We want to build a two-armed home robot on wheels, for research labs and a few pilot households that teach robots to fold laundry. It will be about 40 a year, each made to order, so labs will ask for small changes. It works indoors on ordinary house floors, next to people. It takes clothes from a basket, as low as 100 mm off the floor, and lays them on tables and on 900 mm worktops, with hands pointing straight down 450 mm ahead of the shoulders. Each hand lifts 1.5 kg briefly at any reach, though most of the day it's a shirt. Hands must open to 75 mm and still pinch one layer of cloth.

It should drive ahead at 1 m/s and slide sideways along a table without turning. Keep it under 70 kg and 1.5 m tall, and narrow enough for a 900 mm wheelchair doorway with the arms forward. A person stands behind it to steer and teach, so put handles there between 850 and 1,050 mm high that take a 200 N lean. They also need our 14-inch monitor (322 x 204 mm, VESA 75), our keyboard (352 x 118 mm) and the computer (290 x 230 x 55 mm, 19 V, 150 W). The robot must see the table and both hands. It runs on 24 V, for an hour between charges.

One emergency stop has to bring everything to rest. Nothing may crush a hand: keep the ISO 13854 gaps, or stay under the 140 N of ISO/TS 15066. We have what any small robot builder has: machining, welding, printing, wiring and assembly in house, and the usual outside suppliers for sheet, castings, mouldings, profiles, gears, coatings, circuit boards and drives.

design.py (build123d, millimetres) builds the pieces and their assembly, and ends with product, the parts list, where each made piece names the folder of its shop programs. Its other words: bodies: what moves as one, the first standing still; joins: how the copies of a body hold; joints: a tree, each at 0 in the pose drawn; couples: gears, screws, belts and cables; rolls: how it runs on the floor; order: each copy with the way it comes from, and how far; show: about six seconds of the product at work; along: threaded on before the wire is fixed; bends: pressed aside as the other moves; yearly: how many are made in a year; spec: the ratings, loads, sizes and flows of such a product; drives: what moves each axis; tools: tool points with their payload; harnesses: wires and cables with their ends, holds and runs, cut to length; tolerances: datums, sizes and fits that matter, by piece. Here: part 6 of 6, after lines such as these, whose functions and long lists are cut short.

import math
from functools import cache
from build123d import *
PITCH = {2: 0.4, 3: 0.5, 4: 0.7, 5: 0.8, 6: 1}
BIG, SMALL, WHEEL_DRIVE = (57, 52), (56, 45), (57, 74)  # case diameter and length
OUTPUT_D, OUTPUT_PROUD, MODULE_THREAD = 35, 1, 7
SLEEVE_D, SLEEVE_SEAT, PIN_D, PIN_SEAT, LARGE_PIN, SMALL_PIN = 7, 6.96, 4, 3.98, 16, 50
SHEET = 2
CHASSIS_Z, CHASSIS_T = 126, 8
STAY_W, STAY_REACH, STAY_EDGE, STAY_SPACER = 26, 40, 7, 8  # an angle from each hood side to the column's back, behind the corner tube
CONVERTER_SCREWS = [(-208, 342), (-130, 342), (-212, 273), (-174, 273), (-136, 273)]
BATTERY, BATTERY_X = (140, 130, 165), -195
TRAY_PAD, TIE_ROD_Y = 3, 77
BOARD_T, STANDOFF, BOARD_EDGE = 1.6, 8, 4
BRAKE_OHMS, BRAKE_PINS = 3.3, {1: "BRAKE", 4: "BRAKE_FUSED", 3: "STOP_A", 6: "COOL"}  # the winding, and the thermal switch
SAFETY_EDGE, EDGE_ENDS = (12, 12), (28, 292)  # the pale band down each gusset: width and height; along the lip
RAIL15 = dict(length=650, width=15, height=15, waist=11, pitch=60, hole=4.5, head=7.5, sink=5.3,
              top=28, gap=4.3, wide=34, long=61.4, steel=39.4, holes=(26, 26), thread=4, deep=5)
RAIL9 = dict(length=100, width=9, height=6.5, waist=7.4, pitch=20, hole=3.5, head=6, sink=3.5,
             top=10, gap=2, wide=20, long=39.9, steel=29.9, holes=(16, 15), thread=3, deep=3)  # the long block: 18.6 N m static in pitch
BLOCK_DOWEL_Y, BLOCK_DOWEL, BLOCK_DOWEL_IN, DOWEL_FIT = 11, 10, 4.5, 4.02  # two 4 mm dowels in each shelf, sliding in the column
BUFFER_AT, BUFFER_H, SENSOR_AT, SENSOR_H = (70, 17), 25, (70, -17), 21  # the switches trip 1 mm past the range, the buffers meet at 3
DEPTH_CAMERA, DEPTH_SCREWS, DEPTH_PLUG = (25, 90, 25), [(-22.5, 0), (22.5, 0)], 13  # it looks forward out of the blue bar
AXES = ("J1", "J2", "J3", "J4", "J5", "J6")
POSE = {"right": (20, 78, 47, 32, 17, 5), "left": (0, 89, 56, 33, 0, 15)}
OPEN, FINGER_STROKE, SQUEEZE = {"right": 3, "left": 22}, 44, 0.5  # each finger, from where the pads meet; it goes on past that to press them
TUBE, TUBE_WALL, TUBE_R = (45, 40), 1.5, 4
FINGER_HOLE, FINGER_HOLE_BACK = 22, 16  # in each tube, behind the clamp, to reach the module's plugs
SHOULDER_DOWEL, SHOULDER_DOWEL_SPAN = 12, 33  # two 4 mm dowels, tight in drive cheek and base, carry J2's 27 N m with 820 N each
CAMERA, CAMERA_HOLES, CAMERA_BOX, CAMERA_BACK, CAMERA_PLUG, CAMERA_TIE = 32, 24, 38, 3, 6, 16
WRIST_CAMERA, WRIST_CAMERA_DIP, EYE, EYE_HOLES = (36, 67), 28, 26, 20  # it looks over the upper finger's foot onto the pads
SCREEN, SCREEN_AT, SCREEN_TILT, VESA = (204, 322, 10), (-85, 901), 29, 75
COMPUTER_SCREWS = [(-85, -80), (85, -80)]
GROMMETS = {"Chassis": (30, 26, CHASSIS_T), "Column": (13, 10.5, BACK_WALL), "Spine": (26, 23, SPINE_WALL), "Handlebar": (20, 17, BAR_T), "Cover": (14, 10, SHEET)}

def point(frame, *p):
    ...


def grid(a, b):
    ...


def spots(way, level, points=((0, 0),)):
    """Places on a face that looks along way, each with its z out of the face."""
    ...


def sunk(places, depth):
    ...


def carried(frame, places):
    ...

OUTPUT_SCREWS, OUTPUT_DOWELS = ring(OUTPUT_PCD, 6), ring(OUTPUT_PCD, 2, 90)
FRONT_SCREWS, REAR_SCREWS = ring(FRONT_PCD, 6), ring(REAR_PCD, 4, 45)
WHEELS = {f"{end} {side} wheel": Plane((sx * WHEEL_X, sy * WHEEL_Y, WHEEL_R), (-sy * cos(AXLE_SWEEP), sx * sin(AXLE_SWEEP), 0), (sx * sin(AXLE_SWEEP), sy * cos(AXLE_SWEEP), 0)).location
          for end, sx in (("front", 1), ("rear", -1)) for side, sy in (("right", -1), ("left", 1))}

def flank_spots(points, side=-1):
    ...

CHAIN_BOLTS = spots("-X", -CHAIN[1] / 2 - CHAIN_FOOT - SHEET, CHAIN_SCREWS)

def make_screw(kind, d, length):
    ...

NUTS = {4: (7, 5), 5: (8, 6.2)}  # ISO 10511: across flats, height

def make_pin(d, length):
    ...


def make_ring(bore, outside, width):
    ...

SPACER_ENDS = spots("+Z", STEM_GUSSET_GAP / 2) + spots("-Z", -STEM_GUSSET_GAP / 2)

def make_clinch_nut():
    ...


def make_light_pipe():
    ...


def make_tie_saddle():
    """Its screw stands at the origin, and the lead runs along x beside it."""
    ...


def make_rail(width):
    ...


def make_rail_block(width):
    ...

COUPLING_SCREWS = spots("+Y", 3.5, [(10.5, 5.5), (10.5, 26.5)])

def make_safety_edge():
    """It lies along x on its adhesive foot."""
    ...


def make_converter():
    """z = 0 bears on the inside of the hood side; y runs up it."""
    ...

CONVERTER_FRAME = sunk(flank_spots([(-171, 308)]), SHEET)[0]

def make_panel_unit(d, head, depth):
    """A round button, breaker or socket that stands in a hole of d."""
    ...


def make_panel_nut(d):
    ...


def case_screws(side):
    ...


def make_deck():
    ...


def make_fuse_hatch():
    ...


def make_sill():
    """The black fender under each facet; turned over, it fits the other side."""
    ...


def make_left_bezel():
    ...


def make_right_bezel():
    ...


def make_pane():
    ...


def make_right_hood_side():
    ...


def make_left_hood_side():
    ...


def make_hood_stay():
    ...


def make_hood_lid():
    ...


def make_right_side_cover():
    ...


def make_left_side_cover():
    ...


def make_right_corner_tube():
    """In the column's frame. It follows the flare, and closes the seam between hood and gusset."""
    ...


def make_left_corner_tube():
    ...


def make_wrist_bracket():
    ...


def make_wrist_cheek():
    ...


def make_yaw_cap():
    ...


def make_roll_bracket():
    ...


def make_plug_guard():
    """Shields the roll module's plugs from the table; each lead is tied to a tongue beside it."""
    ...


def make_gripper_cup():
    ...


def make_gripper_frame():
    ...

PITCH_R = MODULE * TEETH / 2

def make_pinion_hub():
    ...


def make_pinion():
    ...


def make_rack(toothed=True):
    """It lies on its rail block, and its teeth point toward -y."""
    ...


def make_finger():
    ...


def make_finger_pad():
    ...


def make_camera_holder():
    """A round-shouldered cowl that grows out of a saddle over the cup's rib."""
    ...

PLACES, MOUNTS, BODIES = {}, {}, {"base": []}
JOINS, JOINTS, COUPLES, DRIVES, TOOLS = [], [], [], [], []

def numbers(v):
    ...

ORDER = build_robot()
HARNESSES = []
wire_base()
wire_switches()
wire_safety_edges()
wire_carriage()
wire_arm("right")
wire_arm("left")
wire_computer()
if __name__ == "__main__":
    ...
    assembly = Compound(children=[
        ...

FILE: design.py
        *[place * make_yaw_cap() for place in PLACES["Yaw cap"]],  # Yaw cap
        *[place * make_wrist_bracket() for place in PLACES["Wrist bracket"]],  # Wrist bracket
        *[place * make_roll_bracket() for place in PLACES["Roll bracket"]],  # Roll bracket
        *[place * make_plug_guard() for place in PLACES["Plug guard"]],  # Plug guard
        *[place * make_gripper_cup() for place in PLACES["Gripper cup"]],  # Gripper cup
        *[place * make_light_pipe() for place in PLACES["Light pipe"]],  # Light pipe
        *[place * make_camera_holder() for place in PLACES["Camera holder"]],  # Camera holder
        *[place * make_gripper_frame() for place in PLACES["Gripper frame"]],  # Gripper frame
        *[place * make_pinion_hub() for place in PLACES["Pinion hub"]],  # Pinion hub
        *[place * make_pin(3, 10) for place in PLACES["Pinion pin"]],  # Pinion pin
        *[place * make_pinion() for place in PLACES["Pinion"]],  # Pinion
        *[place * make_rail(9) for place in PLACES["Finger rail"]],  # Finger rail
        *[place * make_rail_block(9) for place in PLACES["Finger block"]],  # Finger block
        *[place * make_ring(3.2, 5, 2) for place in PLACES["Stop spacer"]],  # Stop spacer
        *[place * make_rack() for place in PLACES["Rack"]],  # Rack
        *[place * make_finger() for place in PLACES["Finger"]],  # Finger
        *[place * make_finger_pad() for place in PLACES["Finger pad"]],  # Finger pad
        *[place * make_wrist_cheek() for place in PLACES["Wrist cheek"]],  # Wrist cheek
        *[place * make_deck() for place in PLACES["Deck"]],  # Deck
        *[place * make_sill() for place in PLACES["Sill"]],  # Sill
        *[place * make_pane() for place in PLACES["Pane"]],  # Pane
        *[place * make_left_bezel() for place in PLACES["Left bezel"]],  # Left bezel
        *[place * make_right_bezel() for place in PLACES["Right bezel"]],  # Right bezel

        *[place * make_left_side_cover() for place in PLACES["Left side cover"]],  # Left side cover
        *[place * make_left_hood_side() for place in PLACES["Left hood side"]],  # Left hood side
        *[place * make_clinch_nut() for place in PLACES["Clinch nut"]],  # Clinch nut
        *[place * make_panel_unit(19, 7, 24) for place in PLACES["Push button"]],  # Push button
        *[place * make_panel_nut(19) for place in PLACES["Panel nut M19"]],  # Panel nut M19
        *[place * make_tie_saddle() for place in PLACES["Tie saddle"]],  # Tie saddle
        *[place * make_ring(4.3, 8, STAY_SPACER) for place in PLACES["Stay spacer"]],  # Stay spacer
        *[place * make_safety_edge() for place in PLACES["Safety edge"]],  # Safety edge
        *[place * make_right_corner_tube() for place in PLACES["Right corner tube"]],  # Right corner tube
        *[place * make_left_corner_tube() for place in PLACES["Left corner tube"]],  # Left corner tube
        *[place * make_right_side_cover() for place in PLACES["Right side cover"]],  # Right side cover
        *[place * make_right_hood_side() for place in PLACES["Right hood side"]],  # Right hood side
        *[place * make_converter() for place in PLACES["Converter"]],  # Converter
        *[place * make_hood_lid() for place in PLACES["Hood lid"]],  # Hood lid
        *[place * make_hood_stay() for place in PLACES["Hood stay"]],  # Hood stay
        *[place * make_fuse_hatch() for place in PLACES["Fuse hatch"]],  # Fuse hatch
        *[place * make_screw("Cap", 4, 16) for place in PLACES["Cap screw M4x16"]],  # Cap screw M4x16
        *[place * make_screw("Button", 6, 14) for place in PLACES["Button screw M6x14"]],  # Button screw M6x14
        *[place * make_screw("Cap", 5, 20) for place in PLACES["Cap screw M5x20"]],  # Cap screw M5x20
        *[place * make_screw("Button", 4, 10) for place in PLACES["Button screw M4x10"]],  # Button screw M4x10
        *[place * make_screw("Cap", 5, 16) for place in PLACES["Cap screw M5x16"]],  # Cap screw M5x16
        *[place * make_screw("Cap", 3, 12) for place in PLACES["Cap screw M3x12"]],  # Cap screw M3x12
        *[place * make_screw("Button", 5, 12) for place in PLACES["Button screw M5x12"]],  # Button screw M5x12
        *[place * make_screw("Cap", 4, 12) for place in PLACES["Cap screw M4x12"]],  # Cap screw M4x12
        *[place * make_screw("Button", 4, 12) for place in PLACES["Button screw M4x12"]],  # Button screw M4x12
        *[place * make_screw("Cap", 3, 6) for place in PLACES["Cap screw M3x6"]],  # Cap screw M3x6
        *[place * make_screw("Cap", 6, 20) for place in PLACES["Cap screw M6x20"]],  # Cap screw M6x20
        *[place * make_screw("Countersunk", 3, 10) for place in PLACES["Countersunk screw M3x10"]],  # Countersunk screw M3x10
        *[place * make_screw("Cap", 3, 20) for place in PLACES["Cap screw M3x20"]],  # Cap screw M3x20
        *[place * make_screw("Button", 4, 30) for place in PLACES["Button screw M4x30"]],  # Button screw M4x30
        *[place * make_screw("Cap", 5, 14) for place in PLACES["Cap screw M5x14"]],  # Cap screw M5x14
        *[place * make_screw("Button", 4, 8) for place in PLACES["Button screw M4x8"]],  # Button screw M4x8
        *[place * make_screw("Tapping", 4.2, 16) for place in PLACES["Tapping screw 4.2x16"]],  # Tapping screw 4.2x16
        *[place * make_screw("Countersunk", 5, 16) for place in PLACES["Countersunk screw M5x16"]],  # Countersunk screw M5x16
        *[place * make_screw("Cap", 2, 8) for place in PLACES["Cap screw M2x8"]],  # Cap screw M2x8
        *[place * make_screw("Button", 6, 10) for place in PLACES["Button screw M6x10"]],  # Button screw M6x10
        *[place * make_screw("Tapping", 2.9, 16) for place in PLACES["Tapping screw 2.9x16"]],  # Tapping screw 2.9x16
        *[place * make_screw("Countersunk", 3, 12) for place in PLACES["Countersunk screw M3x12"]],  # Countersunk screw M3x12
        *[place * make_screw("Cap", 3, 10) for place in PLACES["Cap screw M3x10"]],  # Cap screw M3x10
        *[place * make_screw("Button", 4, 16) for place in PLACES["Black screw M4x16"]],  # Black screw M4x16
        *[place * make_screw("Countersunk", 3, 8) for place in PLACES["Countersunk screw M3x8"]],  # Countersunk screw M3x8
        *[place * make_screw("Cap", 3, 25) for place in PLACES["Cap screw M3x25"]],  # Cap screw M3x25
        *[place * make_screw("Button", 3, 8) for place in PLACES["Button screw M3x8"]],  # Button screw M3x8
        *[place * make_screw("Button", 3, 4) for place in PLACES["Button screw M3x4"]],  # Button screw M3x4
        *[place * make_screw("Cap", 3, 8) for place in PLACES["Cap screw M3x8"]],  # Cap screw M3x8
        *[place * make_screw("Cap", 6, 25) for place in PLACES["Cap screw M6x25"]],  # Cap screw M6x25
        *[place * make_screw("Button", 3, 16) for place in PLACES["Button screw M3x16"]],  # Button screw M3x16
        *[place * make_screw("Button", 4, 8) for place in PLACES["Black screw M4x8"]],  # Black screw M4x8
        *[place * make_screw("Button", 4, 12) for place in PLACES["Black screw M4x12"]],  # Black screw M4x12
    ])


# ================================================================ product
def made(material, finish, *names, **more):
    return {name: {"folder": name.lower().replace(" ", "_"), "material": material, "finish": finish, **more} for name in names}


def bought(what, finish, grams, material="ABS", **more):
    return {"bought": what, "finish": finish, "material": material, "grams": grams, **more}


def threads(places, d, depth, pitch=None, male=False):
    return [{"male": male, "d": d, "pitch": pitch or PITCH[d], "from": numbers(p.position), "to": numbers(point(p, 0, 0, -depth))} for p in places]


def module_pieces(name, what, size, grams):
    case = spots("+Z", -OUTPUT_PROUD, FRONT_SCREWS) + spots("-Z", -OUTPUT_PROUD - size[1], REAR_SCREWS)
    return {f"{name} case": bought(what, BLACK, grams - 40, ALLOY, threads=threads(case, 3, MODULE_THREAD)),
            f"{name} output": bought(what, BLACK, 40, ALLOY, threads=threads(spots("+Z", 0, OUTPUT_SCREWS), 3, MODULE_THREAD))}


def rail_pieces(name, what, size, finish, rail_grams, block_grams):
    holes = threads(spots("+Z", size["top"], grid(*size["holes"])), size["thread"], size["deep"])
    return {f"{name} rail": bought(what, finish, rail_grams, "bearing steel"), f"{name} block": bought(what, finish, block_grams, "bearing steel", threads=holes)}


def scene(seconds, roll, lift, angles, opening):
    move = {"roll": roll, "lift": lift}
    for side, s in (("right", 1), ("left", -1)):
        move |= {f"{side} {axis}": angle * sign - drawn for axis, angle, sign, drawn in zip(AXES, angles, (s, 1, 1, 1, s, s), POSE[side])}
        move[f"{side} grip"] = round((opening - OPEN[side]) / math.radians(PITCH_R))
    return {"move": move, "seconds": seconds}


ALLOY, BENT_ALLOY, PROFILE = "aluminium 6061-T6", "aluminium 5052-H32", "aluminium 6063-T6"
ANODISED, BLACK, GRAPHITE, SILVER = "#161618 anodised", "#161618 paint", "#26282d paint", "aluminium"
BLUE, ORANGE, NYLON = "#1b93dc plastic", "#f4581c plastic", "#1b1b1d plastic"
SCREW_KINDS = {"Cap": ("ISO4762", "blackened steel"), "Button": ("ISO7380", "stainless steel"), "Black": ("ISO7380", "blackened steel"),
               "Countersunk": ("ISO10642", "blackened steel"), "Tapping": ("TAPPING", "zinc steel")}
LIFT_SERVO = "integrated servo motor, 60 mm flange, 24 V 200 W 0.64 N m, encoder, CAN driver with torque limit and a 24 V travel-inhibit input, and spring-applied brake"
BALL_SCREW = "ball screw and nut 16 x 10, thread 536 long, 10.8 kN"
THRUST_PAIR = "angular contact ball bearing 7001, 12 x 28 x 8"
STOP_BUTTON = "latching mushroom stop switch 22 mm with yellow collar, 2 NC, 24 V 3 A"
BRUSH_STRIP = "brush strip in a self-adhesive channel 5 x 13, bristles 0.15 x 21"
ENERGY_CHAIN = "closed energy chain 36 x 14 inside, R30, 16 links of 22, with two end brackets with brass inserts"
COMPUTER_UNIT = "small-form computer with GPU, 19 V 150 W"
MONITOR = "portable monitor 14 inch, USB-C, 5 V 7 W, VESA 75"
WIRELESS_KEYBOARD = "wireless keyboard with touchpad"

product = {
    "name": "Dual-arm wheeled home manipulator",
    "yearly": 40,
    "pieces": {
        **made(ALLOY, ANODISED, "Chassis", threads=threads(spots("+Z", CHASSIS_T, [(BATTERY_X, s * TIE_ROD_Y) for s in (1, -1)]), 5, CHASSIS_T)),
        **made(ALLOY, BLACK, "Yoke top", "Rear web", "Front web", "Yoke bottom", "Spine", "Carriage plate", "Tip block", "Tie plate"),
        **made(ALLOY, ANODISED, "Inner hub", "Outer hub", "Roller core", "Column cap", "Carriage cheek", "Arm seat", "Arm foot",
               "Shoulder base", "Shoulder drive cheek", "Shoulder idler cheek", "Drive clamp",
               "Idler clamp", "Wrist drive clamp", "Wrist idler clamp", "Upper arm tube", "Forearm tube", "Elbow drive cheek", "Elbow idler cheek",
               "Wrist bracket", "Wrist cheek", "Yaw housing", "Yaw cap", "Gripper cup", "Gripper frame", "Grip tube", "Hand peg"),
        **made(ALLOY, SILVER, "Deck post", "Motor plate", "Fixed block", "Floating block", "Nut bridge", "Stem", "Stem foot", "Stem head", "Stem gusset", "Stem step", "Upper stem"),
        **made("aluminium 7075-T6", SILVER, "Roller fork"),
        **made("aluminium 7075-T6", ANODISED, "Roll bracket", "Pinion hub", "Rack"),
        **made(PROFILE, SILVER, "Column", "Left corner tube", "Right corner tube"),
        **made(PROFILE, ANODISED, "Mast"),
        **made(BENT_ALLOY, BLACK, "Left side cover", "Right side cover", "Rear panel", "Battery tray", "Chain guard"),
        **made(BENT_ALLOY, ANODISED, "Front cover"),
        **made(BENT_ALLOY, GRAPHITE, "Hood lid", "Hood stay", "Left hood side", "Right hood side"),
        **made(BENT_ALLOY, SILVER, "Deck", "Fuse hatch", "Computer rack", "Rack arm", "Handlebar top", "Handlebar bottom"),
        **made("stainless steel 304", "stainless steel", "Hoop", "Bearing retainer"),
        **made("structural steel S355", BLACK, "Battery bar"),
        **made("mild steel S235", BLACK, "Wheel leg"),
        **made("steel C45", "blackened steel", "Pinion"),
        **made("brass C360", "brass", "Large sleeve", "Small sleeve"),
        **made("rubber NR", "#38383a rubber", "Large roller", "Small roller"),
        **made("rubber", "black rubber", "Finger pad", "Battery pad"),
        **made("acetal (POM)", "black plastic", "Sill"),
        **made("acrylic", "#101c28 plastic", "Pane"),
        **made("PA12", NYLON, "Tower", "Relay holder", "Finger", "Screen bracket", "Centre core", "Left wing core", "Right wing core", "Left end cap", "Right end cap"),
        **made("PA12", BLUE, "Left bezel", "Right bezel", "Tower bar", "Plug guard", "Camera holder", "Mast foot", "Mast head"),
        **made("PA12", ORANGE, "Keyboard clamp"),
        **made("FR4", "green", "Power board", "Controller board"),
        **module_pieces("Large module", "joint actuator 4340: 24 V brushless motor, 40:1 planetary, two encoders, CAN driver, 9 N m rated, 27 N m peak", BIG, 370),
        **module_pieces("Small module", "joint actuator 4310: 24 V brushless motor, 10:1 planetary, two encoders, CAN driver, 3 N m rated, 7 N m peak", SMALL, 300),
        **module_pieces("Wheel drive", "wheel actuator: 24 V brushless motor, 19:1 planetary, encoder, CAN driver, sealed output bearing, 5 N m", WHEEL_DRIVE, 620),
        **rail_pieces("Lift", "profile rail and carriage 15, standard, 650 long, 11.4 kN", RAIL15, "ground steel", 940, 180),
        **rail_pieces("Finger", "profile rail and carriage miniature 9, long, 100 long, 2.55 kN", RAIL9, "blackened steel", 38, 26),
        "Ball screw": bought(BALL_SCREW, "bright steel", 820, "bearing steel", threads=threads(spots("-Z", -36), 12, 20, 1, True)),
        "Ball nut": bought(BALL_SCREW, "grey steel", 241, "bearing steel"),
        "Lock nut": bought("bearing lock nut M12 x 1 with collar", "blackened steel", 17, "steel", threads=threads(spots("-Z", 0), 12, 8, 1)),
        "Coupling": bought("clamping bellows coupling 30 x 32, bores 14 and 10", SILVER, 45, ALLOY, threads=threads(sunk(COUPLING_SCREWS, 4.1), 3, 9)),
        "Lift motor": bought(LIFT_SERVO, BLACK, 1450, ALLOY),
        "Lift motor shaft": bought(LIFT_SERVO, "bright steel", 60, "steel"),
        "Screw bearing inner": bought(THRUST_PAIR, "bright steel", 7, "bearing steel"),
        "Screw bearing outer": bought(THRUST_PAIR, "bright steel", 14, "bearing steel"),
        "Floating bearing inner": {"bought": "BEARING 6000"},
        "Floating bearing outer": {"bought": "BEARING 6000"},
        "Support bearing inner": {"bought": "BEARING 6802", "grams": 2.5},
        "Support bearing outer": {"bought": "BEARING 6802", "grams": 4.5},
        "Buffer": bought("polyurethane buffer 20 x 25, 90 Shore A, with stud M6 x 10", "black rubber", 16, "polyurethane rubber", threads=threads(spots("+Z", 0), 6, 10, male=True)),
        "Limit switch": bought("inductive proximity switch M8 x 1, 42 long, 6 mm on all metals, 24 V, NPN open collector, with lead", "stainless steel", 18, "brass", threads=threads(spots("+Z", SENSOR_H), 8, 2 * SENSOR_H, 1, True)),
        "Safety edge": bought(f"self-adhesive safety edge {SAFETY_EDGE[0]} x {SAFETY_EDGE[1]}, {EDGE_ENDS[1] - EDGE_ENDS[0]} long, light grey, ISO 13856-2, 1 NC 24 V 0.1 A, opens at 2 mm and 25 N, 4 mm overtravel, with lead",
                              "#c4c4c0 rubber", 28, "rubber EPDM"),
        "Brush holder": bought(BRUSH_STRIP, "black plastic", 45, "PVC"),
        "Brush": bought(BRUSH_STRIP, "black plastic", 10, "PA6", flexible=True),
        "Chain": bought(ENERGY_CHAIN, "black plastic", 130, "PA6"),
        "Chain end": bought(ENERGY_CHAIN, "black plastic", 12, "PA6", threads=threads(sunk(CHAIN_BOLTS, SHEET), 4, 8)),
        "Blind grommet": bought(f"blind rubber grommet for a {FINGER_HOLE} mm hole, {TUBE_WALL} mm panel", "black rubber", 1, "rubber"),
        "Light pipe": bought("press-in light pipe 3 mm, green", "#38e060 plastic", 0.05, "PC"),
        "Stop screw": bought("low head cap screw DIN 7984 M3 x 6", "blackened steel", 0.6, "steel", threads=threads(spots("+Z", 0), 3, 6, male=True)),
        "Gusset spacer": bought("hexagon spacer M4 x 90, tapped at both ends", SILVER, 13, ALLOY, threads=threads(SPACER_ENDS, 4, 10)),
        "Battery": bought("LiFePO4 battery 24 V 20 Ah with BMS and thermistor", "#23406e plastic", 5000),
        "Converter": bought("DC-DC converter 24 V to 19 V 10 A, potted, with leads", SILVER, 300, ALLOY, threads=threads(carried(CONVERTER_FRAME.inverse(), sunk(flank_spots(CONVERTER_SCREWS), SHEET)), 4, 9)),
        "Safety relay": bought("safety relay 22.5 mm for top-hat rail, two channels, monitored manual reset, 2 NO at once and 2 NO delayed by a fixed 1 s, 24 V (17 to 30) 3 W", "#f2c014 plastic", 180, "PA6"),
        "Brake resistor": bought(f"aluminium-housed braking resistor {BRAKE_OHMS} ohm 100 W, with 80 C thermal switch, thermal fuse and leads", SILVER, 220, ALLOY),
        "Breaker": bought("battery isolator switch with 30 A circuit breaker, 2 poles, 22 mm", "red plastic", 70, threads=threads(spots("+Z", 0), 22, 40, 1.5, True)),
        "Charge socket": bought("capped charging socket, 16 mm, 2 poles, 30 V 7 A", "chrome", 12, "zinc", threads=threads(spots("+Z", 0), 16, 12, 1, True)),
        "Charge fuse": bought("panel fuse holder 5 x 20, 12 mm, with 6.3 A fuse", "black plastic", 6, "PA6", threads=threads(spots("+Z", 0), 12, 26, 1, True)),
        "Push button": bought("push button 19 mm, 1 NO, 24 V 2 A", "#20283a paint", 18, ALLOY, threads=threads(spots("+Z", 0), 19, 24, 1, True)),
        **{f"Panel nut M{d}": bought(f"panel nut M{d} x {pitch}", "chrome", d / 4, "brass", threads=threads(spots("+Z", 0), d, 4, pitch)) for d, pitch in ((6, 0.75), (8, 1), (12, 1), (16, 1), (19, 1), (22, 1.5))},
        "Stop body": bought(STOP_BUTTON, "#f2c014 plastic", 14, "PA6", threads=threads(spots("+Z", 0), 22, 13, 1.5, True)),
        "Stop head": bought(STOP_BUTTON, "#dc2830 plastic", 14, "PA6"),
        "Stop contacts": bought(STOP_BUTTON, "grey plastic", 28, "PA6"),
        "Stop legend": bought("yellow legend disc 60 x 22.3", "#f2d230 plastic", 3),
        "Toggle switch": bought("miniature toggle switch, 6 mm bush, 28 V 3 A", "chrome", 5, "brass", threads=threads(spots("+Z", 6), 6, 9, 0.75, True)),
        "Rocker switch": bought("rocker switch 19 x 13, centre off, 28 V 3 A", "black plastic", 5, "PA6"),
        "Camera": bought("USB board camera 32 x 32 with wide-angle lens, 5 V 1 W", "black plastic", 22, threads=threads(spots("-Z", 0, grid(CAMERA_HOLES, CAMERA_HOLES)), 2, 6)),
        "Wrist camera": bought("USB board camera 26 x 26 with wide-angle lens, 5 V 1 W", "black plastic", 12, threads=threads(spots("-Z", 0, grid(EYE_HOLES, EYE_HOLES)), 2, 6)),
        "Depth camera": bought("stereo depth camera 90 x 25 x 25, USB-C, 5 V 2 W", GRAPHITE, 72, ALLOY, threads=threads(spots("-X", 0, DEPTH_SCREWS), 3, 4)),
        "Screen": bought(MONITOR, GRAPHITE, 520, ALLOY, threads=threads(spots("-Z", 0, grid(VESA, VESA)), 4, 6)),
        "Screen glass": bought(MONITOR, "#666b78 plastic", 130, "glass"),
        "Keyboard": bought(WIRELESS_KEYBOARD, "#a8a6a4 plastic", 330),
        "Keyboard keys": bought(WIRELESS_KEYBOARD, "#2c2c2e plastic", 110),
        "Computer": bought(COMPUTER_UNIT, "black plastic", 2876, threads=threads(spots("+X", 0, COMPUTER_SCREWS), 4, 8) + threads(case_screws(1) + case_screws(-1), 4, 9)),
        "Computer grille": bought(COMPUTER_UNIT, "#77797d paint", 12, ALLOY),
        "USB hub": bought("USB 3 hub, four USB-A ports, fed by its USB-C upstream port, 5 V 3 A", "black plastic", 90),
        "Phone stand": bought("folding phone stand", BLACK, 95, ALLOY),
        "Grip": bought("ribbed handlebar grip for 25 mm tube", "black rubber", 45, "rubber"),
        "Peg plug": bought("end plug for round tube 32 x 3", "black plastic", 4, "polyethylene"),
        "Tie mount": bought("self-adhesive cable tie mount 19 x 19", "black plastic", 1, "PA6"),
        "Tie saddle": bought("cable tie saddle for an M4 screw", "black plastic", 1, "PA6"),
        "Stay spacer": bought(f"spacer sleeve 4.3 x 8 x {STAY_SPACER}", SILVER, 0.8, ALLOY),
        "Standoff": bought("hexagon standoff M3 x 8, male-female", "brass", 1.6, "brass", threads=threads(spots("+Z", STANDOFF), 3, 6) + threads(spots("+Z", 0), 3, 6, male=True)),
        "Slot nut": bought("slot nut M4, slot 6", "zinc steel", 2, "steel", threads=threads(spots("+X", 8.2), 4, 3.6)),
        "Clinch nut": {"bought": "CLINCH M4"},
        "Rivet nut": bought("blind rivet nut M4, flat head, sheet 0.5-3, steel", "zinc steel", 1.4, "steel", set=True, threads=threads(spots("+Z", -4.2), 4, 4.5)),
        "Stop spacer": bought("round spacer M3 x 2, plain, outside 5", "zinc steel", 0.2, "steel"),
        **{f"{name} grommet": bought(f"rubber grommet for a {hole} mm hole, {hole} x {bore}, {wall} mm panel", "black rubber", hole / 10, "rubber") for name, (hole, bore, wall) in GROMMETS.items()},
        "Pinion pin": {"bought": "ISO2338 3x10"},
        "Tie rod": {"bought": "ROD M5x190"},
        "Small roller pin": {"bought": f"ISO2338 {PIN_D}x{SMALL_PIN}"},
        "Large roller pin": {"bought": f"ISO2338 {PIN_D}x{LARGE_PIN}"},
        "Foot dowel": {"bought": "ISO2338 4x12"},
        "Shoulder dowel": {"bought": f"ISO2338 {PIN_D}x{SHOULDER_DOWEL}"},
        "Block dowel": {"bought": f"ISO2338 4x{BLOCK_DOWEL}"},
        "Stop pin": {"bought": "ISO2338 4x8"},
        **{f"Lock nut M{m}": {"bought": f"ISO10511 M{m}"} for m in NUTS},
        **{name: {"bought": f"{standard} {name.split()[-1]}", "finish": finish} for kind, (standard, finish) in SCREW_KINDS.items() for name in PLACES if name.startswith(f"{kind} screw")},
        "Cap screw M2x8": {"bought": "ISO4762 M2x8", "finish": "stainless steel"},
    },
    "bodies": BODIES,
    "joins": JOINS,  # machine screws in metal are set with medium thread locker; rails, ball screw, racks and roller pins are greased
    "joints": JOINTS,
    "couples": COUPLES,
    "bends": [["Brush-1", "Carriage cheek-1"], ["Brush-2", "Carriage cheek-2"]],
    # The 1.5 kg payload is a brief duty: it takes J2, J3 and J4 over their rated torque and stays under their peak, and each driver watches its winding's heat.
    # The grip modules' drivers are set to 1.5 N m, 83 N a finger; fingers and rail blocks bear the module's rated torque as well.
    # The lift goes down only while the loop through both safety edges is closed: a touch, a pulled plug or a broken wire stops it within 10 ms, and it can still rise.
    # Its driver also stops a descent when the load on the screw falls by 60 N. After either stop it backs up 20 mm.
    # It stops a rise when that load grows by 60 N, and then backs down 20 mm.
    "drives": DRIVES,
    "tools": TOOLS,
    "rolls": {"along": [1, 0, 0], "wheels": [[name, *[copy for body in BODIES if body.startswith(name + " ") for copy in BODIES[body] if "roller" in copy]] for name in WHEELS]},
    # +24V: battery, 30 A breaker, power board, in 6 mm2. +24V_PC (15 A fuse, 8.4 A at most, AWG14): converter, whose +19V, 8.5 A feeds the computer; two USB-C ports of 5 V 3 A
    #   feed the screen (1.4 A) and the hub with the four cameras (1.1 A). +24V_LOGIC (2 A fuse): safety relay, controller board by "link", and from there the limit switches and 3.3 V.
    # +24V_DRIVES, 30 A: through relays K1 and K2 in series, each fed by its own delayed contact of the safety relay ("safety outputs").
    #   The safety relay reads both contacts of the stop button and the start button ("stop A", "stop B", "start button", "link", "safety inputs") with no chip between.
    #   Stop category 1. At once its contact RUN silences bus BASE, so that wheels and lift brake by their own 50 ms time-out (0.6 s from full speed),
    #   and tells the controller to let the arms down under damping. After 1 s K1 and K2 drop. The lift's brake closes; arms and wheels have none.
    #   It stays off until the stop button is freed and the start button pressed and let go. The controller then sees that both relays have opened, closes K1,
    #   precharges through K3 (2 A fuse), and closes K2. If the controller hangs, its watchdog resets it within 90 ms, which drops all three.
    #   Each motor has its driver and encoders in its case. A chopper on the power board takes braking energy from 31.7 V on (10 A fuse, "brake resistor");
    #   the resistor's thermal switch lies in the stop circuit's channel A, and its thermal fuse in its own lead.
    #   Wheels ("... wheel") and lift ("lift motor"): 7.5 A fuse each; CAN bus BASE, 500 kbit/s, terminated on both boards, with a short stub to each drive.
    #   The lift's driver feeds its own travel-inhibit input, 24 V 10 mA, through "edge loop", "left safety edge" and "right safety edge".
    #   Arms: 7.5 A fuse each, buses RIGHT and LEFT, "arm feeds", then from module to module, "J1 to J2" to "J6 to grip", whose module has its terminator switched in.
    # CHARGE, 29 V 5 A: charge socket, 6.3 A fuse, the battery's charge input, by "charge".
    # Controller inputs: "upper limit", "lower limit", "wake button", "handlebar"; "controller USB" joins it to the computer.
    "harnesses": HARNESSES,
    "order": ORDER,
    "show": [
        scene(1.5, -350, -140, (5, 110, 75, 40, 0, 0), FINGER_STROKE - 2),
        scene(0.5, -350, -140, (5, 110, 75, 40, 0, 0), 0),
        scene(1.5, -350, 0, (-15, 80, 85, -5, 20, 60), 0),
        scene(1.2, 0, 60, (0, 115, 105, 45, 0, 0), 0),
        scene(0.9, 0, 0, (22, 85, 55, 40, -15, -30), 0),
        scene(0.6, 0, 30, (18, 80, 55, 35, -5, -10), 30),
    ],
    "tolerances": {"together": [["Shoulder base", "Shoulder drive cheek"]]},  # their dowel holes are reamed through both once the screws are tight
    "spec": {"grams": 55000, "volts": 24},  # the mass is an estimate
}
